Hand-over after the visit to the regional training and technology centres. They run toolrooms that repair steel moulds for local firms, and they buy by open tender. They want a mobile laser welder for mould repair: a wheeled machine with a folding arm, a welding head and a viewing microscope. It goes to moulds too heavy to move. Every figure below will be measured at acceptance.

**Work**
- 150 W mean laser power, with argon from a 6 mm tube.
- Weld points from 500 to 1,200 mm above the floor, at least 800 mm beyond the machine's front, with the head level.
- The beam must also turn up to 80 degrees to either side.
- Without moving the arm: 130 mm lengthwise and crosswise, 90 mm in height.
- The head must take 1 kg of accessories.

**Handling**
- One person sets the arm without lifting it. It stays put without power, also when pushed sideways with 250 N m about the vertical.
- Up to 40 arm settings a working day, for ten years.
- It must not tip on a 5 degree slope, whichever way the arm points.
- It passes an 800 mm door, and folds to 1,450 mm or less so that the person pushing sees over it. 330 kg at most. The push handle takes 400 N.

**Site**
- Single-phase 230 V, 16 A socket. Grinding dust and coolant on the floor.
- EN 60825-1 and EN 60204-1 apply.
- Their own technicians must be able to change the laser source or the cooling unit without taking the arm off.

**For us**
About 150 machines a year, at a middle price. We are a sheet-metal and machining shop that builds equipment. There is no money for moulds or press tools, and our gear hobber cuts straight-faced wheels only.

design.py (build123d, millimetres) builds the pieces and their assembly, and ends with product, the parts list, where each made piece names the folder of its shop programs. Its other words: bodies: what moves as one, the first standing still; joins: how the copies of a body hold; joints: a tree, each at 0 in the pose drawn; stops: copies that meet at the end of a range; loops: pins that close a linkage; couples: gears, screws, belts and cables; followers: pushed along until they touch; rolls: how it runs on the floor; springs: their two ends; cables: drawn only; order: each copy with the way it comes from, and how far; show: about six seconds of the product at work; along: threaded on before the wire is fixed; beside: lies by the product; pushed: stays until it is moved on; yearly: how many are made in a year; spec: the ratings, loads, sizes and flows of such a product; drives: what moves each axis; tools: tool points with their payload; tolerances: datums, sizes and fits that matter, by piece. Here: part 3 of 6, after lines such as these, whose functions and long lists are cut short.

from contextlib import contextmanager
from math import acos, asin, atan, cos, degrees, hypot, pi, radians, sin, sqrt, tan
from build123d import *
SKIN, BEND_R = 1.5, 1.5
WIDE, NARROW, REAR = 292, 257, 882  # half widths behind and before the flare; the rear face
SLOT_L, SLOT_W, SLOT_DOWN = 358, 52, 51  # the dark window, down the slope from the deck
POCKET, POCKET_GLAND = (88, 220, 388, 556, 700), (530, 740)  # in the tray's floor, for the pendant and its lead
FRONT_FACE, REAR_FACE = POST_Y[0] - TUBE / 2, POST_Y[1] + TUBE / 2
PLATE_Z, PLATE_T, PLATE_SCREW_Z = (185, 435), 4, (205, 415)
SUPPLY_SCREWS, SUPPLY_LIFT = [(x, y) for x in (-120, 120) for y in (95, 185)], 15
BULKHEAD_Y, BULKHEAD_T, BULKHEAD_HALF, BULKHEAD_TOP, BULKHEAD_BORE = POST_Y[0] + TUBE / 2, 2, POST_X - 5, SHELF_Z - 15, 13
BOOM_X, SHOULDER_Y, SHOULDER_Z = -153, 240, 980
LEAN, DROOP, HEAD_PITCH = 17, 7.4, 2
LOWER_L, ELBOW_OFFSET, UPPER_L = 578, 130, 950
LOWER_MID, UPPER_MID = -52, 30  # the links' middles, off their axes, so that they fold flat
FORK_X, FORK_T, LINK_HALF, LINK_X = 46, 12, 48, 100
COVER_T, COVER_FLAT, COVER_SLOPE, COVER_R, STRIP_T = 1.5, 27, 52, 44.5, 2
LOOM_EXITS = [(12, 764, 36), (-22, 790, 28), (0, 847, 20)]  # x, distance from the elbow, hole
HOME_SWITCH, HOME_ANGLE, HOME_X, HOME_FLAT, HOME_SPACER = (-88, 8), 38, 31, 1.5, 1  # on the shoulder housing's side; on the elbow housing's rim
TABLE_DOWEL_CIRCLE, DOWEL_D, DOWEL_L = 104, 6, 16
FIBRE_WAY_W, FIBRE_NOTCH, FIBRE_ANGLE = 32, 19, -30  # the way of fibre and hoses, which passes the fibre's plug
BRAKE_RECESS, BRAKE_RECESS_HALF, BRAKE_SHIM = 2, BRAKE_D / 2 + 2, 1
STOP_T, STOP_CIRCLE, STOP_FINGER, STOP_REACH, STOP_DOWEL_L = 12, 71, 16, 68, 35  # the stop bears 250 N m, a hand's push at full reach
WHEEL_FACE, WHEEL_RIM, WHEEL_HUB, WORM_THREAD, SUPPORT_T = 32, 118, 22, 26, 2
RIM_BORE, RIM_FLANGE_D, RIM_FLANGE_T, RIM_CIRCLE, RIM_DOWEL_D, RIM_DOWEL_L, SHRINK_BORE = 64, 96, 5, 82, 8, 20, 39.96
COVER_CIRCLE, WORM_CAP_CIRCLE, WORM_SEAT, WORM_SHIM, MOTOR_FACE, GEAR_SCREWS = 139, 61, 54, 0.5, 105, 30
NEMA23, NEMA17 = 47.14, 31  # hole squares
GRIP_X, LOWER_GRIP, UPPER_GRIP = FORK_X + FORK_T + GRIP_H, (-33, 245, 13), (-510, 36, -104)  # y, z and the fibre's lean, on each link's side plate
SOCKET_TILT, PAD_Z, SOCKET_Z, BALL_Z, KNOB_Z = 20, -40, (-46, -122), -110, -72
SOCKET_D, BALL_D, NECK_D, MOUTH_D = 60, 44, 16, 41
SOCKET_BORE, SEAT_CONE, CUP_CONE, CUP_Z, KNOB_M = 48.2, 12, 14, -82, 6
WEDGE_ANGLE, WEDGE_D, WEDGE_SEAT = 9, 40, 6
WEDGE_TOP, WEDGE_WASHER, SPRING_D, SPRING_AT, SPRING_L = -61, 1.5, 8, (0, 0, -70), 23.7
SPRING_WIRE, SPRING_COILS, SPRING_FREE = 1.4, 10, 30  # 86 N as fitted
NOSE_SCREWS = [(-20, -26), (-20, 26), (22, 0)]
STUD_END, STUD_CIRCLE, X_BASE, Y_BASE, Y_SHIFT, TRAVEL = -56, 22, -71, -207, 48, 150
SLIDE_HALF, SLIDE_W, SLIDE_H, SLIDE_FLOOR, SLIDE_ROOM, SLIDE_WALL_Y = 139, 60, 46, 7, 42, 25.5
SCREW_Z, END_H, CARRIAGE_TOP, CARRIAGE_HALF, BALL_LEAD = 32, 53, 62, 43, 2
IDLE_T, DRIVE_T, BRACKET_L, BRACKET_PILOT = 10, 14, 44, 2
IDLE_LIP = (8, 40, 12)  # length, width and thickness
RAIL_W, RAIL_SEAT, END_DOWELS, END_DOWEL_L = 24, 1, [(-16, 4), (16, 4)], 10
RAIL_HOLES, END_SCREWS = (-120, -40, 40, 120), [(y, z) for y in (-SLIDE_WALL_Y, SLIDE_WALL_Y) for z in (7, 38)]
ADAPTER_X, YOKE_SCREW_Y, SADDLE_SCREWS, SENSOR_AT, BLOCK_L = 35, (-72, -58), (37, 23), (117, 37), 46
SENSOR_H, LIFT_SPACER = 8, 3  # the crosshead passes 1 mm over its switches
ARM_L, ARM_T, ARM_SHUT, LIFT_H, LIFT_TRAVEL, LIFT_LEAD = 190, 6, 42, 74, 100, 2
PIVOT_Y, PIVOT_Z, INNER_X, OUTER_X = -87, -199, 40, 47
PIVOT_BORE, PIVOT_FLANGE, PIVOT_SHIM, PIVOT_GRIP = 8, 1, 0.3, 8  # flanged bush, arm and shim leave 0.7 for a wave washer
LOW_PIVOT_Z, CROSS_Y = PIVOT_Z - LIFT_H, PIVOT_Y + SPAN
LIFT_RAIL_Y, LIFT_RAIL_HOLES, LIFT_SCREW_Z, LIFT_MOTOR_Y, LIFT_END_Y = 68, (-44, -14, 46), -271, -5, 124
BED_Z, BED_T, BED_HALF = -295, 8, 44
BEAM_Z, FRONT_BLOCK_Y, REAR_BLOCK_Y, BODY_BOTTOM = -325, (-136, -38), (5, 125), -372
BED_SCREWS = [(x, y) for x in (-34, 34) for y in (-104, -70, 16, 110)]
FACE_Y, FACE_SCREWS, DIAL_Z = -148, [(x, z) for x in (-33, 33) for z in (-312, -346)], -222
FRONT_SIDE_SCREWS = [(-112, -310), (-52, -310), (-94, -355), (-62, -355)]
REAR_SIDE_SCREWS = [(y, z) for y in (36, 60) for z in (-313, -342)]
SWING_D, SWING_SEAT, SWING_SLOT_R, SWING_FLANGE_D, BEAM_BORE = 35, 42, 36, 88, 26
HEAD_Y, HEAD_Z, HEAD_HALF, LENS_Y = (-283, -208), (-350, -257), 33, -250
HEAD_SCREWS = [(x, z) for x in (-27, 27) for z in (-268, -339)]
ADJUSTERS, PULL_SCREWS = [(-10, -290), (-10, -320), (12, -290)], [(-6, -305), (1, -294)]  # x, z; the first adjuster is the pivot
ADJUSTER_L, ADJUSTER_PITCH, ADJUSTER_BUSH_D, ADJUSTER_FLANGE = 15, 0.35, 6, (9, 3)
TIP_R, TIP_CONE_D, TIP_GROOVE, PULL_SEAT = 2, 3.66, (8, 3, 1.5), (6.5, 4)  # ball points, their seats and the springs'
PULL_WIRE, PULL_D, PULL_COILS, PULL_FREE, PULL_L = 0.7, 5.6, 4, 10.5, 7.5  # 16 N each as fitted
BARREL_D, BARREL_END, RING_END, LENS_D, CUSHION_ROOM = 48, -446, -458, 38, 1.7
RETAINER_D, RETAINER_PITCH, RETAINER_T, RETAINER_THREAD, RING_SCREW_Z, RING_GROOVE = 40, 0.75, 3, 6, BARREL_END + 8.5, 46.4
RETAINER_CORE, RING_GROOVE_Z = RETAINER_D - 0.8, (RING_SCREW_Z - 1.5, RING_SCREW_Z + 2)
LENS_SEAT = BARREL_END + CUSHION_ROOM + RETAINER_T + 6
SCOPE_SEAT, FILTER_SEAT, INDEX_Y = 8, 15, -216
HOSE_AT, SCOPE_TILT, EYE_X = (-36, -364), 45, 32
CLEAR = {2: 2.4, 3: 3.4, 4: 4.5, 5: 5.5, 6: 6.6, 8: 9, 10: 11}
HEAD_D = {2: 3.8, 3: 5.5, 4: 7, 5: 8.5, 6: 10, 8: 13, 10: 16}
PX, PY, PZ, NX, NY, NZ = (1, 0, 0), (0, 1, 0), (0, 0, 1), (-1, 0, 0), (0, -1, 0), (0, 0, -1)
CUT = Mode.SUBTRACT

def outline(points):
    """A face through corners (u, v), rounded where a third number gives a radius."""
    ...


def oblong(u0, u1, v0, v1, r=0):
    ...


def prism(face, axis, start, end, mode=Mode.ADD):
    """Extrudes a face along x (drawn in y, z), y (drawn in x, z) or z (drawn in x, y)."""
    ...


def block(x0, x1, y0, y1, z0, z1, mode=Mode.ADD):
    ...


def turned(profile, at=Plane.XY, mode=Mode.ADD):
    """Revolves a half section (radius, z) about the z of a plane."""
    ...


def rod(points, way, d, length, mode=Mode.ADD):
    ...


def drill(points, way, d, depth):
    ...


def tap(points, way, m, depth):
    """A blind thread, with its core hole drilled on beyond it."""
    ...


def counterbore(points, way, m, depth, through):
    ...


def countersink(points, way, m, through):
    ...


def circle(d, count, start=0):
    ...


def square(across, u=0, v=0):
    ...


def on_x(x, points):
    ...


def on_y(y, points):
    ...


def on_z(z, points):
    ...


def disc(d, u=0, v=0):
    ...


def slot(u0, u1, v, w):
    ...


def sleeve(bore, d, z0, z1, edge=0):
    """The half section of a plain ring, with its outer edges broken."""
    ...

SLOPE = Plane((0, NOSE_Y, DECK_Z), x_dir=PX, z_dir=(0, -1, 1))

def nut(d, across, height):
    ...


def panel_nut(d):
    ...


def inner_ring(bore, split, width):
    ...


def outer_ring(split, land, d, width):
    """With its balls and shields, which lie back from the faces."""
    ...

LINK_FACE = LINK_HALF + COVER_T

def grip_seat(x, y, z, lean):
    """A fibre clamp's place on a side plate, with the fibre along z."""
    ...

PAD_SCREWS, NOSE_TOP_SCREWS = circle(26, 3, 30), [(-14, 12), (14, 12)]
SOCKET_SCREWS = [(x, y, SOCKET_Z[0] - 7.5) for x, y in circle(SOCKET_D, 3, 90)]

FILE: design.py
def make_nose_block():
    with BuildPart() as part:
        r = LINK_FACE
        prism(outline([(44, -r), (44, r), (-r, r, r), (-r, -r, r)]), "x", -FORK_X, FORK_X)
        tilt = Rot(-SOCKET_TILT, 0, 0)
        prism(Rot(0, 0, -SOCKET_TILT) * oblong(-70, 40, PAD_Z - 40, PAD_Z, 10.5), "x", -FORK_X, FORK_X, CUT)  # the socket's pad
        tap([(tilt * Pos(x, y, PAD_Z)).position for x, y in PAD_SCREWS], Plane(tilt).z_dir, 6, 14)
        tap(on_z(r, NOSE_TOP_SCREWS), NZ, 4, 13.5)  # for a monitor's arm; two screws close them
        countersink(on_z(r, NOSE_TOP_SCREWS), NZ, 4, 3)
        for s in (-1, 1):
            tap([(s * FORK_X, -y, z) for y, z in NOSE_SCREWS], (-s, 0, 0), 8, 16)
    return part.part


def make_socket_cap():
    with BuildPart() as part:
        top, low, r = SOCKET_Z[0], WEDGE_TOP + WEDGE_WASHER, SOCKET_BORE / 2 - 0.04
        turned([(0, low), (r - 0.5, low), (r, low + 0.5), (r, top), (SOCKET_D / 2, top), (SOCKET_D / 2, PAD_Z), (0, PAD_Z)])
        counterbore(on_z(low, PAD_SCREWS), PZ, 6, 6.5, PAD_Z - low)
        for x, y, z in SOCKET_SCREWS:
            tap([(x * 2 * r / SOCKET_D, y * 2 * r / SOCKET_D, z)], (-x, -y, 0), 5, 12)
    return part.part


RAMP = Plane(Pos(0, 0, CUP_Z) * Rot(WEDGE_ANGLE, 0, 0))


def make_socket():
    with BuildPart() as part:
        (top, end), r, lean = SOCKET_Z, SOCKET_BORE / 2, radians(SEAT_CONE)
        cone = lambda radius: (radius, BALL_Z - (BALL_D / 2 / cos(lean) - radius) / tan(lean))
        brim = cone(BALL_D / 2 + 0.6)
        turned([(r + 0.5, top), (r, top - 0.5), (r, brim[1]), brim, cone(MOUTH_D / 2), (MOUTH_D / 2 + 3.5, end - 1), (SOCKET_D / 2 - 2, end - 1), (SOCKET_D / 2, end + 1), (SOCKET_D / 2, top)])
        for x, y, z in SOCKET_SCREWS:
            countersink([(x, y, z)], (-x, -y, 0), 5, 8)
        drill([(0, -SOCKET_D / 2, KNOB_Z)], PY, KNOB_M, 8)
    return part.part


def cup_blank():
    with BuildPart() as part:
        r, lean, roof, lip = SOCKET_BORE / 2 - 0.05, radians(CUP_CONE), BALL_Z + BALL_D / 2 + 1, BALL_Z + 2.5
        cone = lambda z: (BALL_D / 2 / cos(lean) - (z - BALL_Z) * tan(lean), z)
        turned([(0, roof), (10, roof), cone(roof - 10), cone(lip), (r - 0.3, lip), (r, lip + 0.3), (r, CUP_Z + 5), (0, CUP_Z + 5)])
    return part.part


def make_ball_cup():
    blank = cup_blank()
    with BuildPart() as part:
        add(blank)
        split(bisect_by=RAMP, keep=Keep.BOTTOM)
    return part.part


def wedge_blank():
    with BuildPart() as part:
        turned([(0, CUP_Z - 3), (WEDGE_D / 2, CUP_Z - 3), (WEDGE_D / 2, WEDGE_TOP - 0.5), (WEDGE_D / 2 - 0.5, WEDGE_TOP), (0, WEDGE_TOP)])
    return part.part


def make_ball_wedge():
    """The knob pushes it between two PTFE-lined washers (friction 0.05), and the spring pushes it back; the ball is dry (0.15).
    Hand tight, 1.8 N m at the knob give 1.5 kN and press the cup with 5.3 kN: the two cones then hold 63 N m in tilt, and the head asks 21 to 43."""
    blank = wedge_blank()
    with BuildPart() as part:
        add(blank)
        split(bisect_by=RAMP.offset(WEDGE_WASHER), keep=Keep.TOP)
        drill([(0, -WEDGE_D / 2, KNOB_Z)], PY, KNOB_M + 0.2, WEDGE_SEAT)  # the knob's tip keeps wedge and cup from turning
        drill([SPRING_AT], PY, SPRING_D + 0.3, WEDGE_D)
    return part.part


def make_wedge_spring():
    return ring(SPRING_D - 2 * SPRING_WIRE, SPRING_D, SPRING_L)


def make_wedge_washer():
    return ring(28, 48, WEDGE_WASHER)


def make_ball_knob():
    """Clamp knob; the domed tip of its stud is z = 0."""
    with BuildPart() as part:
        turned([(0, 0), (1.5, 0, 4), (KNOB_M / 2, 0.9), (KNOB_M / 2, 20), (13, 20), (13, 33), (18, 33, 2), (18, 55, 4), (6, 55), (6, 53), (4, 53), (4, 55, 1), (0, 55)])
        hex_socket(3, 55, 2)
    return part.part


def make_ball_stud():
    """About the ball's centre."""
    with BuildPart() as part:
        Sphere(BALL_D / 2)
        turned([(0, STUD_END), (16.5, STUD_END), (17, STUD_END + 0.5), (17, STUD_END + 13), (NECK_D / 2, STUD_END + 17), (NECK_D / 2, 0), (0, 0)])
        fillet([e for e in part.edges().filter_by(GeomType.CIRCLE) if abs(e.radius - NECK_D / 2) < 0.01], 3.2)
        block(-BALL_D, BALL_D, -BALL_D, BALL_D, BALL_D / 2 - 1, BALL_D, CUT)
        tap(on_z(STUD_END, circle(STUD_CIRCLE, 4, 45)), PZ, 5, 9)
    return part.part


# ================================================================ X and Y slides (along x, base on z = 0, motor toward +x)
DRIVE_FACE = SLIDE_HALF + DRIVE_T
MOTOR_X, BEARING_FACE = DRIVE_FACE + BRACKET_L, DRIVE_FACE + BRACKET_PILOT
ADAPTER_SCREWS = [(x, y) for x in (-ADAPTER_X, ADAPTER_X) for y in (-SLIDE_WALL_Y, SLIDE_WALL_Y)]
YOKE_SCREWS = [(x, y) for x in (-SLIDE_WALL_Y, SLIDE_WALL_Y) for y in YOKE_SCREW_Y]
CHEEK_SCREWS = [(s * SADDLE_SCREWS[0], t * SADDLE_SCREWS[1]) for s in (-1, 1) for t in (-1, 1)]
STRIP_SCREWS = [(x, y) for x in (-SLIDE_HALF - IDLE_T / 2, SLIDE_HALF + DRIVE_T / 2) for y in (-8, 8)]
SENSORS = [(s * SENSOR_AT[0], SENSOR_AT[1]) for s in (-1, 1)]
GUIDE_HOLES = [(x, y) for x in (-7.5, 7.5) for y in (-14, 14)]
GUIDE_SCREWS = [(s * BLOCK_L / 2 + x, y) for s in (-1, 1) for x, y in GUIDE_HOLES]
BLOCK_TOP, NUT_SCREWS = SLIDE_FLOOR + 14, [(-13.5, SCREW_Z), (13.5, SCREW_Z)]


def slide_section(under=0):
    half, room = SLIDE_W / 2, SLIDE_ROOM / 2
    side = [(half, -under), (half, 16), (half - 3, 16), (half - 3, 29), (half, 29), (half, SLIDE_H), (room, SLIDE_H), (room, SLIDE_FLOOR + RAIL_SEAT)]
    return side + [(-y, z) for y, z in side[::-1]]


def make_slide_body():
    """The rail's groove and both ends are milled in one set-up; dowels place the bearing plates over the rail."""
    with BuildPart() as part:
        prism(outline(slide_section()), "x", -SLIDE_HALF, SLIDE_HALF)
        block(-SLIDE_HALF, SLIDE_HALF, -RAIL_W / 2 - 0.02, RAIL_W / 2 + 0.02, SLIDE_FLOOR, SLIDE_FLOOR + RAIL_SEAT, CUT)
        for s in (-1, 1):
            tap(on_x(s * SLIDE_HALF, END_SCREWS), (-s, 0, 0), 4, 13)
            drill(on_x(s * SLIDE_HALF, END_DOWELS), (-s, 0, 0), 2.98, END_DOWEL_L / 2 + 2)
        counterbore([(x, 0, 0) for x in RAIL_HOLES], PZ, 4, 2.5, SLIDE_FLOOR)
        tap(on_z(0, ADAPTER_SCREWS + [(y - Y_SHIFT, x) for x, y in YOKE_SCREWS]), PZ, 4, 10)
        drill([(LIFT_RAIL_Y + y - Y_SHIFT, 0, 0) for y in LIFT_RAIL_HOLES], PZ, 3, SLIDE_FLOOR)
        drill(on_y(-SLIDE_W / 2, SENSORS), PY, 5, SLIDE_W)  # M5 x 0.5; the switches go in either wall
    return part.part


def end_plate(x0, x1):
    prism(oblong(-SLIDE_W / 2, SLIDE_W / 2, 0, END_H, 2), "x", x0, x1)
    drill(on_x(x0, END_SCREWS), PX, CLEAR[4], x1 - x0)
    tap([(x, y, END_H) for x, y in STRIP_SCREWS if x0 < x < x1], NZ, 3, 6)


def make_idle_end():
    with BuildPart() as part:
        face, (length, width, t) = -SLIDE_HALF - IDLE_T, IDLE_LIP
        end_plate(face, -SLIDE_HALF)
        prism(oblong(-width / 2, width / 2, 0, t), "x", face - length, face)
        drill([(-SLIDE_HALF, 0, SCREW_Z)], NX, 19.01, 6.3)  # 626, free to float
        drill([(-SLIDE_HALF, 0, SCREW_Z)], NX, 16, 7.5)
        drill(on_x(-SLIDE_HALF, END_DOWELS), NX, 3.02, END_DOWEL_L / 2 + 2)
    return part.part


def make_drive_end():
    with BuildPart() as part:
        end_plate(SLIDE_HALF, DRIVE_FACE)
        drill([(DRIVE_FACE, 0, SCREW_Z)], NX, 18.99, 12 - BRACKET_PILOT)  # two 698; the outer one stands proud and centres the motor bracket
        drill(on_x(DRIVE_FACE, END_DOWELS), NX, 3.02, DRIVE_T)
        drill([(DRIVE_FACE, 0, SCREW_Z)], NX, 16, DRIVE_T)
        counterbore(on_x(SLIDE_HALF, square(NEMA17, 0, SCREW_Z)), PX, 3, 3, DRIVE_T)
    return part.part


def make_motor_bracket():
    with BuildPart() as part:
        prism(oblong(-21, 21, SCREW_Z - 21, SCREW_Z + 21, 2), "x", DRIVE_FACE, MOTOR_X)
        drill([(DRIVE_FACE, 0, SCREW_Z)], PX, 17, BRACKET_L)
        drill([(DRIVE_FACE, 0, SCREW_Z)], PX, 19.02, BRACKET_PILOT)
        drill([(MOTOR_X, 0, SCREW_Z)], NX, 22.03, BRACKET_L - BRACKET_PILOT - 4)  # the motor's pilot
        drill(on_x(DRIVE_FACE, square(NEMA17, 0, SCREW_Z)), PX, 3.8, BRACKET_L)
        drill([(BEARING_FACE + x, 0, SCREW_Z) for x in (13, 26)], NZ, 9, 21)  # reach the coupling's screws
    return part.part


def make_carriage():
    with BuildPart() as part:
        side = [(SLIDE_ROOM / 2 - 0.5, BLOCK_TOP), (SLIDE_ROOM / 2 - 0.5, SLIDE_H + 1), (SLIDE_W / 2 - 1, SLIDE_H + 1), (SLIDE_W / 2 - 1, CARRIAGE_TOP), (17.5, CARRIAGE_TOP), (17.5, END_H - 3)]
        prism(outline(side + [(-y, z) for y, z in side[::-1]]), "x", -CARRIAGE_HALF, CARRIAGE_HALF)
        drill([(CARRIAGE_HALF, 0, SCREW_Z)], NX, 18.5, 2 * CARRIAGE_HALF)  # the nut finds its place on the screw, and is tightened with the carriage at the drive end
        tap(on_x(CARRIAGE_HALF, NUT_SCREWS), NX, 4, 8.2)
        counterbore(on_z(END_H - 3, GUIDE_SCREWS), NZ, 3, 7, 29)
        tap(on_z(CARRIAGE_TOP, CHEEK_SCREWS), NZ, 4, 10)
    return part.part


def make_slide_strip():
    with BuildPart() as part:
        prism(oblong(-SLIDE_HALF - IDLE_T, DRIVE_FACE, -16, 16, 1), "z", END_H, END_H + 1.5)
        drill(on_z(END_H, STRIP_SCREWS), PZ, CLEAR[3], 1.5)
    return part.part


def rail_section(width, height, play=0):
    side = [(width / 2 + play, 0), (width / 2 + play, height - 3.5), (width / 2 - 1 + play, height - 2.5), (width / 2 + play, height - 1.5), (width / 2 + play, height + play)]
    return outline(side + [(-y, z) for y, z in side[::-1]])


def make_slide_rail():
    with BuildPart() as part:
        prism(rail_section(RAIL_W, 8.5), "x", -135, 135)
        drill([(x, 0, 0) for x in RAIL_HOLES], PZ, 4, 7)
    return part.part


def make_slide_block():
    """Two carry each carriage: 140 N m about the rail, 250 N m across it."""
    with BuildPart() as part:
        block(-BLOCK_L / 2 + 0.3, BLOCK_L / 2 - 0.3, -20, 20, 3.4, 14)
        prism(rail_section(RAIL_W, 8.5, 0.03), "x", -BLOCK_L / 2, BLOCK_L / 2, CUT)
        drill(on_z(14, GUIDE_HOLES), NZ, 3, 4)
    return part.part


def make_ball_screw():
    with BuildPart() as part:
        seat = BEARING_FACE - 12
        turned([(0, -SLIDE_HALF - 6), (3, -SLIDE_HALF - 6), (3, -SLIDE_HALF), (5, -SLIDE_HALF), (5, seat), (4, seat), (4, BEARING_FACE + 7), (3, BEARING_FACE + 7), (3, BEARING_FACE + 18), (0, BEARING_FACE + 18)])
    return part.part


def make_ball_nut():
    with BuildPart() as part:
        turned(sleeve(0, 35, 0, 5))
        block(-20, 20, -11, 11, 0, 5, Mode.INTERSECT)
        turned(sleeve(0, 18, -23, 0))
        drill([(0, 0, 5)], NZ, 10.06, 28)
        drill([(x, 0, 0) for x, _ in NUT_SCREWS], PZ, CLEAR[4], 5)
    return part.part


def ring(bore, d, length, edge=0):
    with BuildPart() as part:
        turned(sleeve(bore, d, 0, length, edge))
    return part.part


def make_coupling():
    with BuildPart() as part:
        turned([(3, 0), (8, 0), (8, 22), (2.5, 22), (2.5, 11), (3, 11)])
    return part.part


def stage_motor(length):
    """NEMA 17; the face is z = 0 and the shaft points to -z."""
    with BuildPart() as part:
        prism(outline([(21, -17), (21, 17), (17, 21), (-17, 21), (-21, 17), (-21, -17), (-17, -21), (17, -21)]), "z", 0, length)
        turned(sleeve(0, 22, -2, 0))
        turned([(0, -2), (2.55, -2), (2.55, 7.9), (12.1, 7.9), (12.1, length - 7.9), (2.55, length - 7.9), (2.55, length), (0, length)], mode=CUT)
        drill(on_z(0, square(NEMA17)), PZ, 3, 6)
    return part.part


def make_slide_motor():
    """With its power-off brake behind it."""
    with BuildPart() as part:
        add(stage_motor(48))
        turned([(2.55, 48), (18, 48), (18, 71, 2), (0, 71), (0, 68), (2.55, 68)])
    return part.part


def make_slide_rotor():
    with BuildPart() as part:
        turned([(0, -22), (2.5, -22), (2.5, 8), (12, 8), (12, 40), (2.5, 40), (2.5, 66), (0, 66)])
    return part.part


def make_lift_knob():
    with BuildPart() as part:
        turned([(2.5, 0), (9, 0), (9, 5), (14, 5), (14, 22, 3), (0, 22), (0, 17), (2.5, 17)])
    return part.part


def make_limit_switch():
    with BuildPart() as part:
        block(-13, 13, -3.8, 3.8, 0, SENSOR_H)
        countersink([(0, 0, SENSOR_H)], NZ, 3, SENSOR_H)
    return part.part


def make_slide_switch():
    """Its lock nut lies on z = 0; the carriage passes 0.8 from its face."""
    with BuildPart() as part:
        turned(sleeve(0, 5, -8.7, 11))
        with BuildSketch():
            RegularPolygon(3.5, 6, major_radius=False)
        extrude(amount=2.5)
    return part.part


# ================================================================ Stage plates and scissor lift (from the ball's centre)
SADDLE_Z = (Y_BASE + CARRIAGE_TOP, X_BASE - CARRIAGE_TOP)
BED_UNDER, LIFT_BLOCK_H = BED_Z - BED_T, 12
LIFT_BLOCK_SCREWS = [(x, y) for x in (-10.5, 10.5) for y in (-6, 6)]
LUG_SCREWS = [(-22, PIVOT_Y), (22, PIVOT_Y)]
STAND_SCREWS = [(x, LIFT_MOTOR_Y + 4) for x in (-9, 9)] + [(x, LIFT_END_Y + 4) for x in (-14, 14)]
LIFT_NUT_Y, LIFT_NUT_SCREWS = -20, [(-8, LIFT_SCREW_Z), (8, LIFT_SCREW_Z)]
LIFT_SENSORS, LIFT_LEAD_Z = [(26.2, 119.5), (26.2, 10)], BED_Z + LIFT_SPACER + SENSOR_H / 2  # the crosshead covers 3.8 of each at its end of the stroke


def make_adapter_plate():
    with BuildPart() as part:
        prism(oblong(-ADAPTER_X - 7, ADAPTER_X + 7, -SLIDE_W / 2 - 1, SLIDE_W / 2 + 1, 3), "z", X_BASE, STUD_END)
        counterbore(on_z(X_BASE, circle(STUD_CIRCLE, 4, 45)), PZ, 5, 6, STUD_END - X_BASE)
        counterbore(on_z(STUD_END, ADAPTER_SCREWS), NZ, 4, 6, STUD_END - X_BASE)
    return part.part


def make_saddle():
    with BuildPart() as part:
        low, high = SADDLE_Z
        prism(oblong(-CARRIAGE_HALF, CARRIAGE_HALF, -CARRIAGE_HALF, CARRIAGE_HALF, 3), "z", low, high)
        counterbore(on_z(low, CHEEK_SCREWS), PZ, 4, 4.5, high - low)
        counterbore([(y, x, high) for x, y in CHEEK_SCREWS], NZ, 4, 4.5, high - low)
    return part.part


def eared(half, y0, y1, under, floor):
    """A plate under the Y slide with an ear up each side of it."""
    side = [(half, under), (half, PIVOT_Z + 9), (SLIDE_W / 2 + 0.8, PIVOT_Z + 9), (SLIDE_W / 2 + 0.8, floor)]
    prism(outline(side + [(-x, z) for x, z in side[::-1]]), "y", y0, y1)


def pivots(half, y, z):
    for s in (-1, 1):
        if half > INNER_X or z < PIVOT_Z:
            tap([(s * half, y, z)], (-s, 0, 0), 5, 10)
        else:
            drill([(s * half, y, z)], (-s, 0, 0), 5, 10)


def make_front_yoke():
    with BuildPart() as part:
        eared(OUTER_X, PIVOT_Y - 12, YOKE_SCREW_Y[1] + 6, Y_BASE - 10, Y_BASE)
        counterbore(on_z(Y_BASE - 10, YOKE_SCREWS), PZ, 4, 4.5, 10)
        pivots(OUTER_X, PIVOT_Y, PIVOT_Z)
    return part.part


def make_upper_crosshead():
    with BuildPart() as part:
        top = Y_BASE - LIFT_BLOCK_H
        eared(INNER_X, -13, 13, top - 5, top)
        countersink(on_z(top - 5, LIFT_BLOCK_SCREWS), PZ, 3, 5)
        pivots(INNER_X, 0, PIVOT_Z)
    return part.part


def make_lower_crosshead():
    with BuildPart() as part:
        top = LIFT_SCREW_Z + 10
        block(-OUTER_X, OUTER_X, LIFT_NUT_Y, 12, BED_Z + LIFT_BLOCK_H, top)
        drill([(0, LIFT_NUT_Y, LIFT_SCREW_Z)], PY, 10.3, 32)
        tap(on_y(LIFT_NUT_Y, LIFT_NUT_SCREWS), PY, 3, 6.5)
        counterbore(on_z(top, LIFT_BLOCK_SCREWS), NZ, 3, 5, 22)
        pivots(OUTER_X, 0, LOW_PIVOT_Z)
    return part.part


def make_pivot_lug():
    with BuildPart() as part:
        prism(outline([(PIVOT_Y - 12, BED_Z), (PIVOT_Y + 12, BED_Z), (PIVOT_Y + 12, LOW_PIVOT_Z + 11), (PIVOT_Y - 12, LOW_PIVOT_Z + 11)]), "x", -INNER_X, INNER_X)
        counterbore(on_z(LOW_PIVOT_Z + 11, LUG_SCREWS), NZ, 5, 10, 33)
        pivots(INNER_X, PIVOT_Y, LOW_PIVOT_Z)
    return part.part


ARM_END = (sqrt(ARM_L**2 - ARM_SHUT**2) / 2, ARM_SHUT / 2)


def scissor_arm(middle):
    """Cranked, so that the pair shuts flat; about its middle pivot."""
    with BuildPart() as part:
        (y, z), half = ARM_END, 15
        side = [(-y - 13, z - half, 8), (-y - 13, z + half, 8), (-20, z + half, 12), (22, half - z, 12)]
        prism(outline(side + [(-u, -v, r) for u, v, r in side]), "x", -ARM_T / 2, ARM_T / 2)
        drill(on_x(-ARM_T / 2, [(-y, z), (y, -z)]), PX, PIVOT_BORE, ARM_T)
        drill([(-ARM_T / 2, 0, 0)], PX, middle, ARM_T)
    return part.part


def make_outer_arm():
    return scissor_arm(PIVOT_BORE)


def make_inner_arm():
    return scissor_arm(5)


def make_shoulder_screw():  # head as ISO 7379
    with BuildPart() as part:
        turned([(0, -PIVOT_GRIP - 8), (2, -PIVOT_GRIP - 8), (2.5, -PIVOT_GRIP - 7.5), (2.5, -PIVOT_GRIP), (2.99, -PIVOT_GRIP), (2.99, 0), (5, 0), (5, 4), (4.5, 4.5), (0, 4.5)])
        hex_socket(3, 4.5, 2.5)
    return part.part


def make_pivot_bush():
    """The wave washers press left and right arms inward on these flanges, which leaves the carrier no side play."""
    with BuildPart() as part:
        turned([(3.01, 0), (6, 0), (6, PIVOT_FLANGE), (PIVOT_BORE / 2 + 0.015, PIVOT_FLANGE), (PIVOT_BORE / 2 + 0.015, ARM_T + 0.3), (PIVOT_BORE / 2 - 0.3, ARM_T + 0.8), (3.01, ARM_T + 0.8)])
    return part.part


def make_pivot_shim():
    return ring(6.05, 12, PIVOT_SHIM)


def make_wave_washer():
    return ring(6.4, 12, 0.5)


def make_lift_rail():
    with BuildPart() as part:
        prism(rail_section(18, 7), "y", -54, 54)
        counterbore([(0, y, 7) for y in LIFT_RAIL_HOLES], NZ, 3, 4.5, 7)
    return part.part


def make_lift_block():
    with BuildPart() as part:
        block(-15, 15, -19.5, 19.5, 3, LIFT_BLOCK_H)
        prism(rail_section(18, 7, 0.03), "y", -20, 20, CUT)
        drill(on_z(LIFT_BLOCK_H, LIFT_BLOCK_SCREWS), NZ, 3, 3.5)
    return part.part


def make_lift_motor():
    return stage_motor(48)


def make_lift_screw():
    """The motor's rotor with its Tr8 x 2 screw; the motor's face is z = 0."""
    with BuildPart() as part:
        end = LIFT_MOTOR_Y - LIFT_END_Y
        turned([(0, end - 33), (2.5, end - 33), (2.5, end), (4, end), (4, -3), (2.5, -3), (2.5, 8), (12, 8), (12, 40), (2.5, 40), (2.5, 47), (0, 47)])
    return part.part


def make_lift_nut():
    with BuildPart() as part:
        turned([(4.03, -11.5), (5.1, -11.5), (5.1, 0), (11, 0), (11, 3.5), (4.03, 3.5)])
        drill([(x, 0, 0) for x, _ in LIFT_NUT_SCREWS], PZ, CLEAR[3], 3.5)
    return part.part


def make_motor_stand():
    with BuildPart() as part:
        prism(oblong(-22, 22, BED_Z, LIFT_SCREW_Z + 21, 2), "y", LIFT_MOTOR_Y, LIFT_MOTOR_Y + 8)
        drill([(0, LIFT_MOTOR_Y, LIFT_SCREW_Z)], PY, 22.1, 8)
        drill(on_y(LIFT_MOTOR_Y, square(NEMA17, 0, LIFT_SCREW_Z)), PY, CLEAR[3], 8)
        tap(on_z(BED_Z, STAND_SCREWS[:2]), PZ, 4, 9.5)
    return part.part


def make_bearing_stand():
    with BuildPart() as part:
        prism(oblong(-20, 20, BED_Z, LIFT_SCREW_Z + 12, 2), "y", LIFT_END_Y, LIFT_END_Y + 8)
        drill([(0, LIFT_END_Y, LIFT_SCREW_Z)], PY, 15.99, 5)  # 625
        drill([(0, LIFT_END_Y, LIFT_SCREW_Z)], PY, 13, 5.5)
        drill([(0, LIFT_END_Y, LIFT_SCREW_Z)], PY, CLEAR[5], 8)
        tap(on_z(BED_Z, STAND_SCREWS[2:]), PZ, 4, 9.5)
    return part.part


def make_bed_plate():
    with BuildPart() as part:
        prism(oblong(-BED_HALF, BED_HALF, FRONT_BLOCK_Y[0], LIFT_END_Y + 12, 1), "z", BED_UNDER, BED_Z)
        drill(on_z(BED_Z, BED_SCREWS), NZ, CLEAR[4], BED_T)
        drill(on_z(BED_Z, LUG_SCREWS), NZ, 5, BED_T)
        drill([(0, LIFT_RAIL_Y + y, BED_Z) for y in LIFT_RAIL_HOLES], NZ, 3, BED_T)
        drill(on_z(BED_Z, LIFT_SENSORS), NZ, 3, BED_T)
        countersink(on_z(BED_UNDER, STAND_SCREWS), PZ, 4, BED_T)
    return part.part


# ================================================================ Optical carrier and welding head
BUSH_D, BUSH_L, EXPANDER_D, EXPANDER_Y, DRIVE_AT = 39, 20, 34, (-28.5, 75), (97, -324)
BUSH_SEAT = BUSH_D - 0.03
DRIVE_SCREWS = [(DRIVE_AT[0] + 21, DRIVE_AT[1] + s * 12) for s in (-1, 1)]
COLLIMATOR_SCREWS, DIAL_SCREWS = [(-27, BEAM_Z), (27, BEAM_Z)], [(-14, DIAL_Z), (14, DIAL_Z)]
FLEX_D, FLEX_ROOM = 9, 12  # the conduits slide between the front block and its left side plate
FLEX_X = -BED_HALF - FLEX_ROOM / 2
FLEX_PORTS = [(FLEX_X, z) for z in (-319, -331, -343)]
REAR_BLOCK_Z, GAS_SEAL_ROOM, GAS_FITTING_L = -352, 1.2, 16


def make_front_block():
    with BuildPart() as part:
        front, back = FRONT_BLOCK_Y
        block(-BED_HALF, BED_HALF, front, back, BODY_BOTTOM, BED_UNDER)
        drill([(0, front, BEAM_Z)], PY, BUSH_SEAT, back - front)
        drill(on_y(front, [HOSE_AT]), PY, 9, back - front)  # argon, from a push-in fitting to an O-ring under the face plate
        drill(on_y(back, [HOSE_AT]), NY, 10, 9)
        drill(on_y(front, [HOSE_AT]), PY, 13.2, GAS_SEAL_ROOM)
        tap(on_y(front, FACE_SCREWS), PY, 5, 12)
        tap([(x, y, BED_UNDER) for x, y in BED_SCREWS if y < 0], NZ, 4, 10)
        for s in (-1, 1):
            tap(on_x(s * BED_HALF, FRONT_SIDE_SCREWS), (-s, 0, 0), 3, 6.5)
    return part.part

def make_rear_block():
    with BuildPart() as part:
        front, back = REAR_BLOCK_Y
        block(-BED_HALF, BED_HALF, front, back, REAR_BLOCK_Z, BED_UNDER)
        drill([(0, front, BEAM_Z)], PY, EXPANDER_D + 0.1, back - front)
        drill([(0, 30, REAR_BLOCK_Z)], PZ, 5, 12)
        tap(on_y(back, COLLIMATOR_SCREWS), NY, 4, 9)
        tap([(x, y, BED_UNDER) for x, y in BED_SCREWS if y > 0], NZ, 4, 10)
        for s in (-1, 1):
            tap(on_x(s * BED_HALF, REAR_SIDE_SCREWS), (-s, 0, 0), 3, 6.5)
        tap(on_x(-BED_HALF, DRIVE_SCREWS), PX, 3, 7.5)
        drill(on_x(-BED_HALF, [(DRIVE_AT[0] - 27, BEAM_Z)]), PX, 8, 30)  # the expander's drive shaft
    return part.part


def make_front_side_plate():
    with BuildPart() as part:
        prism(oblong(FACE_Y + 12, FRONT_BLOCK_Y[1], BODY_BOTTOM, BED_Z, 2), "x", -1.5, 1.5)
        drill(on_x(-1.5, FRONT_SIDE_SCREWS), PX, CLEAR[3], 3)
        for k in range(4):
            prism(slot(-112, -62, -321 - 7 * k, 3), "x", -1.5, 1.5, CUT)
    return part.part


def make_rear_side_plate():
    with BuildPart() as part:
        front, back = REAR_BLOCK_Y
        prism(outline([(front, BED_Z, 2), (front, REAR_BLOCK_Z - 6, 2), (front + 30, BODY_BOTTOM - 3, 2), (back, BODY_BOTTOM - 3, 2), (back, BED_Z, 2)]), "x", -1.5, 1.5)
        drill(on_x(-1.5, REAR_SIDE_SCREWS + DRIVE_SCREWS), PX, CLEAR[3], 3)
        drill(on_x(-1.5, [(DRIVE_AT[0] - 27, BEAM_Z)]), PX, 8, 3)
        for y in (86, 96, 106):
            prism(oblong(y - 1.5, y + 1.5, -346, -310, 1.5), "x", -1.5, 1.5, CUT)
    return part.part


def make_face_plate():
    with BuildPart() as part:
        side = [(BED_HALF, BODY_BOTTOM, 2), (BED_HALF, BED_Z + 8, 6), (29, BED_Z + 30, 10), (29, DIAL_Z + 29, 29)]
        prism(outline(side + [(-x, z, r) for x, z, r in side[::-1]]), "y", FACE_Y, FRONT_BLOCK_Y[0])
        prism(oblong(FLEX_PORTS[0][0] - 7, 0, FLEX_PORTS[2][1] - 7, FLEX_PORTS[0][1] + 7, 6), "y", FACE_Y, FRONT_BLOCK_Y[0])
        drill(on_y(FACE_Y, FLEX_PORTS), PY, FLEX_D + 0.5, 12)  # the conduits slide in these
        drill([(0, FACE_Y, BEAM_Z)], PY, SWING_D + 2, 12)
        countersink(on_y(FACE_Y, FACE_SCREWS), PY, 5, 12)
        drill(on_y(FACE_Y, DIAL_SCREWS), PY, CLEAR[3], 12)
        drill(on_y(FACE_Y, [(0, DIAL_Z - 12)]), PY, 9, 12)
        drill([(0, FACE_Y, BEAM_Z - SWING_SLOT_R)], PY, 6, 12)
        drill(on_y(FACE_Y, [HOSE_AT]), PY, 10, 12)
    return part.part


def make_swing_tube():
    """Along z from the face plate toward the head; +x points down."""
    with BuildPart() as part:
        r, seat, bore, neck, tail = SWING_D / 2 - 0.03, SWING_SEAT / 2 + 0.04, BEAM_BORE / 2, FACE_Y - HEAD_Y[1], FACE_Y - FRONT_BLOCK_Y[1] - 9
        turned([(bore, tail), (r - 1, tail), (r, tail + 1), (r, 0), (seat - 0.5, 0), (seat, 0.8), (seat, 6), (BARREL_D / 2, 6), (BARREL_D / 2, neck), (r, neck), (r, neck + 11), (r - 0.5, neck + 11.5), (bore, neck + 11.5)])
        drill([(0, -SWING_D, neck + 6)], PY, 4, 2 * SWING_D)
    return part.part


def make_swing_flange():
    with BuildPart() as part:
        turned(sleeve(SWING_SEAT, SWING_FLANGE_D, 0, 6, 0.5))
        with BuildSketch():
            SlotArc(Edge.make_circle(SWING_SLOT_R, start_angle=-89.85, end_angle=89.85), 6.2)
        extrude(amount=6, mode=CUT)
    return part.part


def make_swing_collar():
    with BuildPart() as part:
        turned(sleeve(SWING_D, 43, 0, 8, 0.5))
        drill([(SWING_D / 2 - 1, 0, 4)], PX, 4, 6)
    return part.part


def thumb_screw(m, length, d, height, ball=False):
    with BuildPart() as part:
        tip = [(m / 2, -length, TIP_R)] if ball else [(m / 2 - 0.4, -length), (m / 2, 0.4 - length)]
        turned([(0, -length), *tip, (m / 2, 0), (0.36 * d, 0), (0.36 * d, height * 0.4), (d / 2, height * 0.4), (d / 2, height, 1), (0, height)])
    return part.part


def make_head_block():
    with BuildPart() as part:
        (front, back), (low, high) = HEAD_Y, HEAD_Z
        block(-HEAD_HALF, HEAD_HALF, front, back, low, high)
        prism(oblong(-21, 21, low + 6, -278, 5), "y", front, front + 7, CUT)  # for the mirror's rocker
        drill([(0, front, BEAM_Z)], PY, 32, back - front)
        drill([(0, back, BEAM_Z)], NY, SWING_D, 12)
        drill([(0, LENS_Y, high)], NZ, 28, high - low)
        drill([(0, LENS_Y, high)], NZ, 34.2, FILTER_SEAT)  # filter, shutter and their retaining ring
        drill([(0, LENS_Y, high)], NZ, 40.1, SCOPE_SEAT)  # the microscope's ring dovetail
        drill([(0, INDEX_Y, high)], NZ, 4.1, 5)  # and its index pin
        drill([(0, LENS_Y, low)], PZ, 40, 7)  # barrel
        tap(on_y(front, HEAD_SCREWS), PY, 4, 9)
        for s in (-1, 1):
            countersink([(s * HEAD_HALF, back - 6, BEAM_Z)], (-s, 0, 0), 4, 17)
            drill([(s * HEAD_HALF, LENS_Y, low + 3.8)], (-s, 0, 0), 4, 14)
            drill([(s * HEAD_HALF, LENS_Y, high - SCOPE_SEAT / 2)], (-s, 0, 0), 4, 14)
        drill([(HEAD_HALF, *LAMP_ROOT)], NX, 6, 10)
        drill([(HEAD_HALF, *LAMP_ROOT)], NX, 5, 2 * HEAD_HALF)  # the lamp's lead
        drill([(-HEAD_HALF, *SHUTTER_LEAD)], PX, 2.5, 20)
    return part.part


LAMP_ROOT, SHUTTER_LEAD, HOLDER_SCREWS = (-222, -268), (-243, -268), [(0, BEAM_Z - 10), (0, BEAM_Z + 10)]
ROCKER_Y, MIRROR_T = (HEAD_Y[0] + 1, HEAD_Y[0] + 6), 2
TIP_SINKS = [TIP_R + TIP_CONE_D / 2 - TIP_R * sqrt(2), TIP_R - sqrt(TIP_R**2 - (TIP_GROOVE[1] / 2) ** 2), 0]  # in cone, groove and flat


def make_head_cover():
    with BuildPart() as part:
        face = HEAD_Y[0] - 6
        prism(oblong(-HEAD_HALF, HEAD_HALF, *HEAD_Z, 1), "y", face, HEAD_Y[0])
        countersink(on_y(face, HEAD_SCREWS), PY, 4, 6)
        drill(on_y(face, PULL_SCREWS), PY, CLEAR[3], 6)
        drill(on_y(face, PULL_SCREWS), PY, *PULL_SEAT)
        drill(on_y(face, ADJUSTERS), PY, ADJUSTER_BUSH_D - 0.03, 6)
    return part.part


def make_mirror_rocker():
    """Two springs draw it onto the adjusters' ball points with about 10 N each: the pivot's lies in a cone, the one under it in a groove, the third on the flat.
    The lower adjuster steers the spot fore and aft, the right one sideways, by about 3 mm a turn."""
    with BuildPart() as part:
        (length, width, depth), pivot = TIP_GROOVE, on_y(ROCKER_Y[0], ADJUSTERS[:1])
        prism(oblong(-19, 19, HEAD_Z[0] + 8, -280, 4), "y", *ROCKER_Y)
        drill(on_y(ROCKER_Y[0], PULL_SCREWS), PY, 3, 5)
        countersink(on_y(ROCKER_Y[0], HOLDER_SCREWS), PY, 3, 5)
        drill(pivot, PY, 1.8, 5)
        turned([(0, 0), (TIP_CONE_D / 2, 0), (0, TIP_CONE_D / 2)], Plane(pivot[0], z_dir=PY), CUT)
        prism(Pos(*ADJUSTERS[1]) * Rot(0, 0, 90) * slot((width - length) / 2, (length - width) / 2, 0, width), "y", ROCKER_Y[0], ROCKER_Y[0] + depth, CUT)
    return part.part


def make_pull_spring():
    return ring(PULL_D - 2 * PULL_WIRE, PULL_D, PULL_L)


MIRROR = Plane((0, LENS_Y, BEAM_Z), x_dir=PX, z_dir=(0, -1, 1))


def make_mirror_holder():
    with BuildPart() as part:
        rod([(0, ROCKER_Y[1], BEAM_Z)], PY, 30, 50)
        split(bisect_by=MIRROR.offset(MIRROR_T), keep=Keep.TOP)
        drill([(0, LENS_Y, BEAM_Z + 20)], NZ, 18, 40)  # the line of sight
        tap(on_y(ROCKER_Y[1], HOLDER_SCREWS), PY, 3, 6.5)
    return part.part


def make_barrel():
    """A threaded ring holds the lens; the lens ring's set screws sit in the groove."""
    with BuildPart() as part:
        top, r = HEAD_Z[0], BARREL_D / 2 - 0.02
        turned([(15, top + 6.8), (19.48, top + 6.8), (19.98, top + 6.3), (19.98, top), (r, top), (r, BARREL_END + 0.5), (r - 0.5, BARREL_END), (15, BARREL_END)])
        for d, depth in ((LENS_D + 0.1, LENS_SEAT - BARREL_END), (RETAINER_CORE, RETAINER_THREAD + 2), (RETAINER_D, RETAINER_THREAD)):
            drill([(0, 0, BARREL_END)], PZ, d, depth)
        turned(sleeve(RING_GROOVE, BARREL_D, *RING_GROOVE_Z), mode=CUT)
    return part.part


RING_SCREWS = [(x, y, RING_SCREW_Z) for x, y in circle(58, 3, 0)]
WAIST_D, WAIST_Z = 53, (BARREL_END - 1, BARREL_END + 5)


def make_lens_ring():
    with BuildPart() as part:
        top, r, seat = BARREL_END + 14, BARREL_D / 2 + 0.02, LENS_D / 2 + 0.05
        turned([(r, top), (27.5, top), (29, top - 1.5), (29, RING_END + 2), (24, RING_END + 2), (23, RING_END), (16, RING_END), (16, BARREL_END - 2), (seat, BARREL_END - 2), (seat, BARREL_END), (r, BARREL_END)])
        turned(sleeve(WAIST_D, 60, *WAIST_Z), mode=CUT)
        for x, y, z in RING_SCREWS:
            drill([(x, y, z)], (-x, -y, 0), 3, 6)
        drill([(-29, 0, RING_END + 5.5)], PX, 5, 14)
    return part.part


def make_air_fitting():
    with BuildPart() as part:
        prism(oblong(-14, 0, -15, 15, 4), "z", -5, 9)
        rod([(0, 0, 0)], PX, 5, 6)
    return part.part


def make_focus_lens():
    with BuildPart() as part:
        turned([(0, 0), (LENS_D / 2, 0), (LENS_D / 2, 6), (15, 6), (7.5, 7.4, 38), (0, 7.4)])
    return part.part


SIGHT = Plane((0, -323, -214), x_dir=PX, z_dir=(0, -sin(radians(SCOPE_TILT)), cos(radians(SCOPE_TILT))))


def make_microscope():
    with BuildPart() as part:
        top = HEAD_Z[1]
        with BuildSketch(Plane.XY.offset(top)):
            with Locations((0, LENS_Y + 14)):
                SlotOverall(100, 68, rotation=90)
        extrude(amount=26)
        fillet(part.edges().group_by(Axis.Z)[-1], 12)
        turned([(0, -78), (34, -78), (34, -40, 3), (0, -40)], Plane(SIGHT.from_local_coords((0, 16, 0)), z_dir=SIGHT.z_dir))
        for s in (-1, 1):
            with BuildSketch(SIGHT.offset(-41)):
                with Locations((s * (EYE_X - 2), 13)):
                    SlotOverall(68, 46, rotation=90 + s * 12)
            extrude(amount=41)
        block(-80, 80, -400, -100, top - 80, top, CUT)
        turned([(0, 0), (17, 0), (17, -1), (20, 1 - SCOPE_SEAT), (20, -SCOPE_SEAT), (0, -SCOPE_SEAT)], Plane((0, LENS_Y, top)))  # ring dovetail
        rod([(0, INDEX_Y, top)], NZ, 4, 4)
    return part.part


def make_eyepiece():
    with BuildPart() as part:
        turned([(0, 0), (16, 0), (16, 36), (17.5, 37), (17.5, 47), (14, 48), (14, 62), (15.5, 63), (15.5, 87), (14.5, 88), (11, 88), (11, 85), (0, 85)])
    return part.part


LAMP_NECK = [(HEAD_HALF, *LAMP_ROOT), (92, -227, -268), (134, -231, -296), (137, -232, -342), (113, -232, -388)]
LAMP_WAY = Vector(-0.32, 0, -1).normalized()


def make_lamp():
    with BuildPart() as part:
        path = Edge.make_spline([Vector(p) for p in LAMP_NECK], [Vector(PX), LAMP_WAY])
        sweep(Plane(LAMP_NECK[0], z_dir=PX) * disc(9), path)
        rod(LAMP_NECK[:1], NX, 6, 8)
        shade = Plane(LAMP_NECK[-1], z_dir=LAMP_WAY)
        turned([(0, -2), (9, -2), (15, 3), (22, 34), (27, 36), (27, 54), (24, 56), (21, 74), (18, 74), (16, 66), (0, 66)], shade)
        for z in (41, 48):
            turned(sleeve(52, 56, z, z + 1.2), shade, CUT)
        for x, y in circle(44, 6):  # vents
            drill([shade.from_local_coords((x, y, 26))], shade.origin - shade.from_local_coords((x, y, 0)), 3, 6)
    return part.part


HOSE_PATH = [(HOSE_AT[0], FACE_Y - 14, HOSE_AT[1]), (-38, -176, -365), (-50, -192, -371), (-70, -188, -385), (-76, -195, -410), (-60, -207, -440), (-40, -235, -481)]
HOSE_LINE = Edge.make_spline([Vector(p) for p in HOSE_PATH], [Vector(NY), Vector(20, -16, -41)])
BEADS = [HOSE_LINE.position_at(k / 13) for k in range(14)]
NOZZLE_WAY = (BEADS[-1] - BEADS[-2]).normalized()


def make_hose_spigot():
    with BuildPart() as part:
        with Locations(Plane(BEADS[0], z_dir=PY)):
            Sphere(5)
        turned([(0, 0), (3, 0), (3, 9), (6.5, 9), (6.5, 14), (5, 14), (5, 23), (0, 23)], Plane(BEADS[0], z_dir=PY))
        drill([BEADS[0] + (0, -5, 0)], PY, 4, 28)
    return part.part


def make_gas_fitting():
    with BuildPart() as part:
        turned([(2, -7), (5, -7), (5, 0), (6.5, 0), (6.5, GAS_FITTING_L - 3), (5.5, GAS_FITTING_L - 3), (5.5, GAS_FITTING_L), (3.05, GAS_FITTING_L), (3.05, 2), (2, 2)])
    return part.part


def make_gas_seal():
    with BuildPart() as part:
        Torus(5.75, 0.75)
    return part.part


def make_gas_hose():
    with BuildPart() as part:
        for a, b in zip(BEADS, BEADS[1:]):
            length, link = (b - a).length, Plane(a, z_dir=b - a)
            turned([(3.2, -3), (5.5, -3), (8.4, 2.5, 4), (4.2, length + 0.5), (2, length + 0.5), (2, 4)], link)
            if a is BEADS[0]:  # the socket on the spigot
                with Locations(link):
                    Sphere(5.02, mode=CUT)
                turned([(0, -0.5), (9, -2), (9, -4), (0, -4)], link, CUT)
    return part.part


def make_gas_nozzle():
    with BuildPart() as part:
        turned([(2.5, 0.5), (7, 0.5), (7, 20), (3.5, 50), (2.5, 50)])
    return part.part


def make_dial():
    with BuildPart() as part:
        turned([(0, 0), (26, 0), (26, 6), (29, 6), (29, 26, 2), (23, 26), (23, 25), (0, 25)])
        prism(slot(-7, 7, 10, 7), "y", 26, 32)  # its push bar
        drill([(x, 0, 0) for x, _ in DIAL_SCREWS], PZ, 3, 6)
    return part.part


def make_expander_drive():
    with BuildPart() as part:
        prism(oblong(-26, 26, -20, 20, 3), "z", 0, 3)
        prism(oblong(-33, 15, -17, 17, 16), "z", 0, 40)
        rod([(-27, DRIVE_AT[1] - BEAM_Z, 0)], NZ, 6, BED_HALF + 3 - EXPANDER_D / 2)  # its pinion turns the zoom ring
        drill([(y - DRIVE_AT[0], z - DRIVE_AT[1], 0) for y, z in DRIVE_SCREWS], PZ, CLEAR[3], 3)
    return part.part


def make_collimator():  # takes a QBH plug
    with BuildPart() as part:
        turned([(11, -48), (EXPANDER_D / 2, -48), (EXPANDER_D / 2, 34, 1), (11, 34)])
        prism(oblong(-34, 34, -20, 20, 6) - disc(30), "z", 0, 6)
        drill([(x, 0, 0) for x, _ in COLLIMATOR_SCREWS], PZ, CLEAR[4], 6)
    return part.part


def make_fibre_plug():  # QBH
    with BuildPart() as part:
        turned([(0, -30), (11, -30), (11, 0), (15, 0), (15, 22), (13, 24), (13, 58), (9, 62), (9, 76), (0, 76)])
    return part.part


# ================================================================ Standard screws
def hex_socket(across, top, depth):
    with BuildSketch(Plane.XY.offset(top)) as key:
        RegularPolygon(across / 2, 6, major_radius=False)
    extrude(key.sketch, amount=-depth, mode=CUT)


def make_screw(standard, m, length):
    with BuildPart() as part:
        r, head, tip = m / 2, HEAD_D[m] / 2, min(0.12 * m, 0.6)
        shank = [(0, -length), (r - tip, -length), (r, tip - length)]
        if standard == "ISO4762":
            turned([*shank, (r, 0), (head, 0), (head, 0.9 * m), (head - 0.08 * m, m), (0, m)])
            hex_socket(0.8 * m, m, 0.55 * m)
        elif standard == "ISO7380":
            turned([*shank, (r, 0), (0.95 * m, 0), (0.95 * m, 0.08 * m), (0.72 * m, 0.4 * m), (0.39 * m, 0.55 * m), (0, 0.55 * m)])
            hex_socket(0.6 * m, 0.55 * m, 0.33 * m)
        elif standard == "ISO10642":
            turned([*shank, (r, -0.62 * m), (1.12 * m, 0), (0, 0)])
            hex_socket(0.6 * m, 0, 0.44 * m)
        else:
            turned([*shank, (r, 0), (0, 0)])
            hex_socket(0.5 * m, 0, 0.45 * m)
    return part.part


def make_standoff():
    return ring(3, 4.2, 10)


def make_lens_cushion():
    with BuildPart() as part:
        Torus(18, 1)
    return part.part


# ================================================================ Bought rings, nuts, knobs and glasses
def grommet(bore):
    with BuildPart() as part:
        turned([(bore / 2 - 1, -1.5), (bore / 2 + 3.2, -1.5), (bore / 2 + 3.2, 0), (bore / 2 + 2, 0), (bore / 2 + 2, STRIP_T), (bore / 2 + 3.2, STRIP_T), (bore / 2 + 3.2, STRIP_T + 1.5), (bore / 2 - 1, STRIP_T + 1.5)])
    return part.part


def make_output_bearing_inner():
    return inner_ring(40, 55, 15)


def make_output_bearing_outer():
    return outer_ring(55, 60, 68, 15)


def make_worm_bearing_inner():
    with BuildPart() as part:
        turned([(12.5, 0.3), (12.8, 0), (20, 0), (20, 6), (17, 9), (17, 15), (12.8, 15), (12.5, 14.7)])
    return part.part


def make_worm_bearing_outer():
    with BuildPart() as part:
        turned([(20.03, 0), (25.7, 0), (26, 0.3), (26, 14.7), (25.7, 15), (22, 15), (22, 14.7), (17.03, 14.7), (17.03, 9), (20.03, 6)])
    return part.part


def make_fixed_bearing_inner():
    return inner_ring(8, 11.5, 6)


def make_fixed_bearing_outer():
    return outer_ring(11.5, 16, 19, 6)


def make_idle_bearing_inner():
    return inner_ring(6, 10.2, 6)


def make_idle_bearing_outer():
    return outer_ring(10.2, 16, 19, 6)


def make_lift_bearing_inner():
    return inner_ring(5, 8.5, 5)


def make_lift_bearing_outer():
    return outer_ring(8.5, 13, 16, 5)


def make_lock_nut():
    return panel_nut(19)


def make_switch_nut():
    return panel_nut(22)


def make_gland_nut():
    return panel_nut(20)


def make_inlet_nut():
    return panel_nut(12)


def make_sleeve_nut():
    return panel_nut(32)


def make_lift_locknut():
    return nut(5, 8, 4.7)


def make_thrust_ring():
    return ring(5.2, 12, 2.95)


def make_thrust_washer():
    return ring(5, 11.8, 1)


def make_dowel():
    return ring(0, DOWEL_D, DOWEL_L, 0.5)


def make_stop_dowel():
    return ring(0, DOWEL_D, STOP_DOWEL_L, 0.5)


def make_rim_dowel():
    return ring(0, RIM_DOWEL_D, RIM_DOWEL_L, 0.5)


def make_end_dowel():
    return ring(0, 3, END_DOWEL_L, 0.3)


def make_brake_shim():
    return ring(8.1, 14, BRAKE_SHIM)


def make_sector_nut():
    return nut(8, 13, 4)


def make_supply_spacer():
    return ring(4.3, 10, SUPPLY_LIFT)


def make_worm_shim():
    return ring(42, 51.9, WORM_SHIM)


def make_support_ring():
    return ring(25.05, 35, SUPPORT_T)


def make_switch_spacer():
    return ring(3.2, 7, HOME_SPACER)


def make_lift_spacer():
    return ring(3.2, 7, LIFT_SPACER)


def make_plate_spacer():
    return ring(3.2, 6, FLEX_ROOM)


def make_bearing_locknut():
    return ring(8, 12.5, 6, 0.6)


def make_swing_bush():
    return ring(SWING_D + 0.02, BUSH_D, BUSH_L, 0.5)


def make_beam_expander():
    return ring(22, EXPANDER_D, EXPANDER_Y[1] - EXPANDER_Y[0], 1)


def make_swing_lever():
    """Clamping lever; its arm points along x, which is down at the face plate."""
    with BuildPart() as part:
        turned([(0, -16), (2.6, -16), (3, -15.6), (3, 0), (8, 0), (8, 20, 2), (0, 20)])
        prism(slot(0, 40, 0, 9), "z", 9, 19)
    return part.part


def make_adjuster():
    return thumb_screw(4, ADJUSTER_L, 11, 14, ball=True)


def make_adjuster_bush():
    with BuildPart() as part:
        (d, t), r = ADJUSTER_FLANGE, ADJUSTER_BUSH_D / 2
        turned([(2, -5.5), (r - 0.3, -5.5), (r, -5.2), (r, 0), (d / 2, 0), (d / 2, t - 0.4), (d / 2 - 0.4, t), (2, t)])
    return part.part


def make_pull_screw():
    return thumb_screw(3, 16, 8, 4)


def make_microscope_screw():
    return thumb_screw(4, 16, 9, 6)


def make_mirror():
    return ring(0, 30, MIRROR_T)


def make_filter():
    return ring(0, 34, 2)


def make_shutter():
    return ring(0, 34, 3.9)


def make_shutter_ring():  # its sprung teeth bite the bore
    return ring(29, 34.2, 0.8)


def make_lens_retainer():
    return ring(34, RETAINER_D, RETAINER_T)


def make_cover_glass():
    return ring(0, LENS_D, 2)


def make_exit_grommet():
    return grommet(LOOM_EXITS[0][2])


def make_wire_grommet():
    return grommet(LOOM_EXITS[1][2])


def make_small_grommet():
    return grommet(LOOM_EXITS[2][2])


def make_bulkhead_grommet():
    return grommet(BULKHEAD_BORE)


# ================================================================ Places and order of assembly
PLACES, BODIES, JOINS, ORDER = {}, {"frame": []}, [], [[]]
HOME = Location()


def at(origin=(0, 0, 0), z=PZ, x=None):
    return Location(Plane(origin, x_dir=x, z_dir=z))


def point(frame, p=(0, 0, 0)):
    return [round(v, 3) for v in (frame * Pos(*p)).position]


def heading(frame, v):
    return [round(c, 6) for c in ((frame * Pos(*v)).position - frame.position).normalized()]


def copy(name, body, place):
    PLACES.setdefault(name, []).append(place)
    BODIES.setdefault(body, []).append(f"{name}-{len(PLACES[name])}")
    return BODIES[body][-1]


def step(copies, frame, way, travel, **more):
    ORDER[-1].append({"put": list(copies), "from": heading(frame, way), "travel": travel, **more})
    return copies


def put(name, body, frame=HOME, way=PZ, travel=200, **joins):
    """One copy in its frame, coming from way; press="Other-1" and the like name what it is joined to."""
    new = step([copy(name, body, frame)], frame, way, travel)[0]
    for kind, others in joins.items():
        JOINS.extend([new, other, kind] for other in ([others] if isinstance(others, str) else others))
    return new


def unit(frame, way, travel, *parts):
    """The parts (name, body) of one bought unit, which go in together."""
    return step([copy(name, body, frame * (place[0] if place else HOME)) for name, body, *place in parts], frame, way, travel)


def screws(kind, m, length, body, frame, points, way):
    return step([copy(f"{kind} M{m}x{length}", body, frame * at(p, -Vector(way))) for p in points], frame, -Vector(way), length + 2)


def reached_by(*moves, **more):
    """The last step goes in round corners: its straight moves, from its place outward."""
    ORDER[-1][-1] = {"put": ORDER[-1][-1]["put"], "path": [list(move) for move in moves], **more}


@contextmanager
def group(name, frame=HOME, way=PZ, travel=300, **more):
    """What is built aside, and then goes in as one."""
    ORDER.append([])
    yield
    steps = ORDER.pop()
    ORDER[-1].append({"group": name, "steps": steps})
    step(["@" + name], frame, way, travel, **more)


def bearing(name, frame, way, inner_body, outer_body, shaft=None, seat=None):
    rings = unit(frame, way, 60, (name + " inner", inner_body), (name + " outer", outer_body))
    JOINS.extend([r, other, "press"] for r, other in zip(rings, (shaft, seat)) if other)
    return rings


CAP, BUTTON, SUNK, GRUB = "Cap screw", "Button screw", "Countersunk screw", "Set screw"
SIDES = (("Right", 1), ("Left", -1))
SWIVEL = Pos(BOOM_X, SHOULDER_Y, 0)
TO_FOOT = SWIVEL * Rot(0, 0, FIBRE_ANGLE)
SHOULDER = Pos(BOOM_X, SHOULDER_Y, SHOULDER_Z)
LOWER = SHOULDER * Rot(-LEAN, 0, 0)
ELBOW = LOWER * at((0, -ELBOW_OFFSET, LOWER_L), NY, NX)
UPPER = Pos(ELBOW.position) * Rot(DROOP, 0, 0)
LOWER_CLAMP, UPPER_CLAMP = LOWER * grip_seat(GRIP_X, *LOWER_GRIP), UPPER * grip_seat(GRIP_X, *UPPER_GRIP)
NOSE = UPPER * Pos(0, -UPPER_L, UPPER_MID)
SOCKET = NOSE * Rot(-SOCKET_TILT, 0, 0)
HEAD = Pos((SOCKET * Pos(0, 0, BALL_Z)).position) * Rot(-HEAD_PITCH, 0, 0)
X_SLIDE = HEAD * at((0, 0, X_BASE), NZ, PX)
Y_SLIDE = HEAD * at((0, Y_SHIFT, Y_BASE), PZ, PY)
PLATE = at((0, FRONT_FACE - PLATE_T, 0), NY, PX)
BACK = at((0, REAR, 0), PY, NX)
WINDOW = Location(SLOPE) * Pos(0, -SLOT_DOWN - 2, -SKIN - 3)
PENDANT = Pos(136, 437, POCKET[4] + SKIN) * Rot(0, 0, -30)
PEDAL = Pos(-60, -1050, 0) * Rot(0, 0, -15)
SWING = HEAD * at((0, FACE_Y, BEAM_Z), NY, NZ)
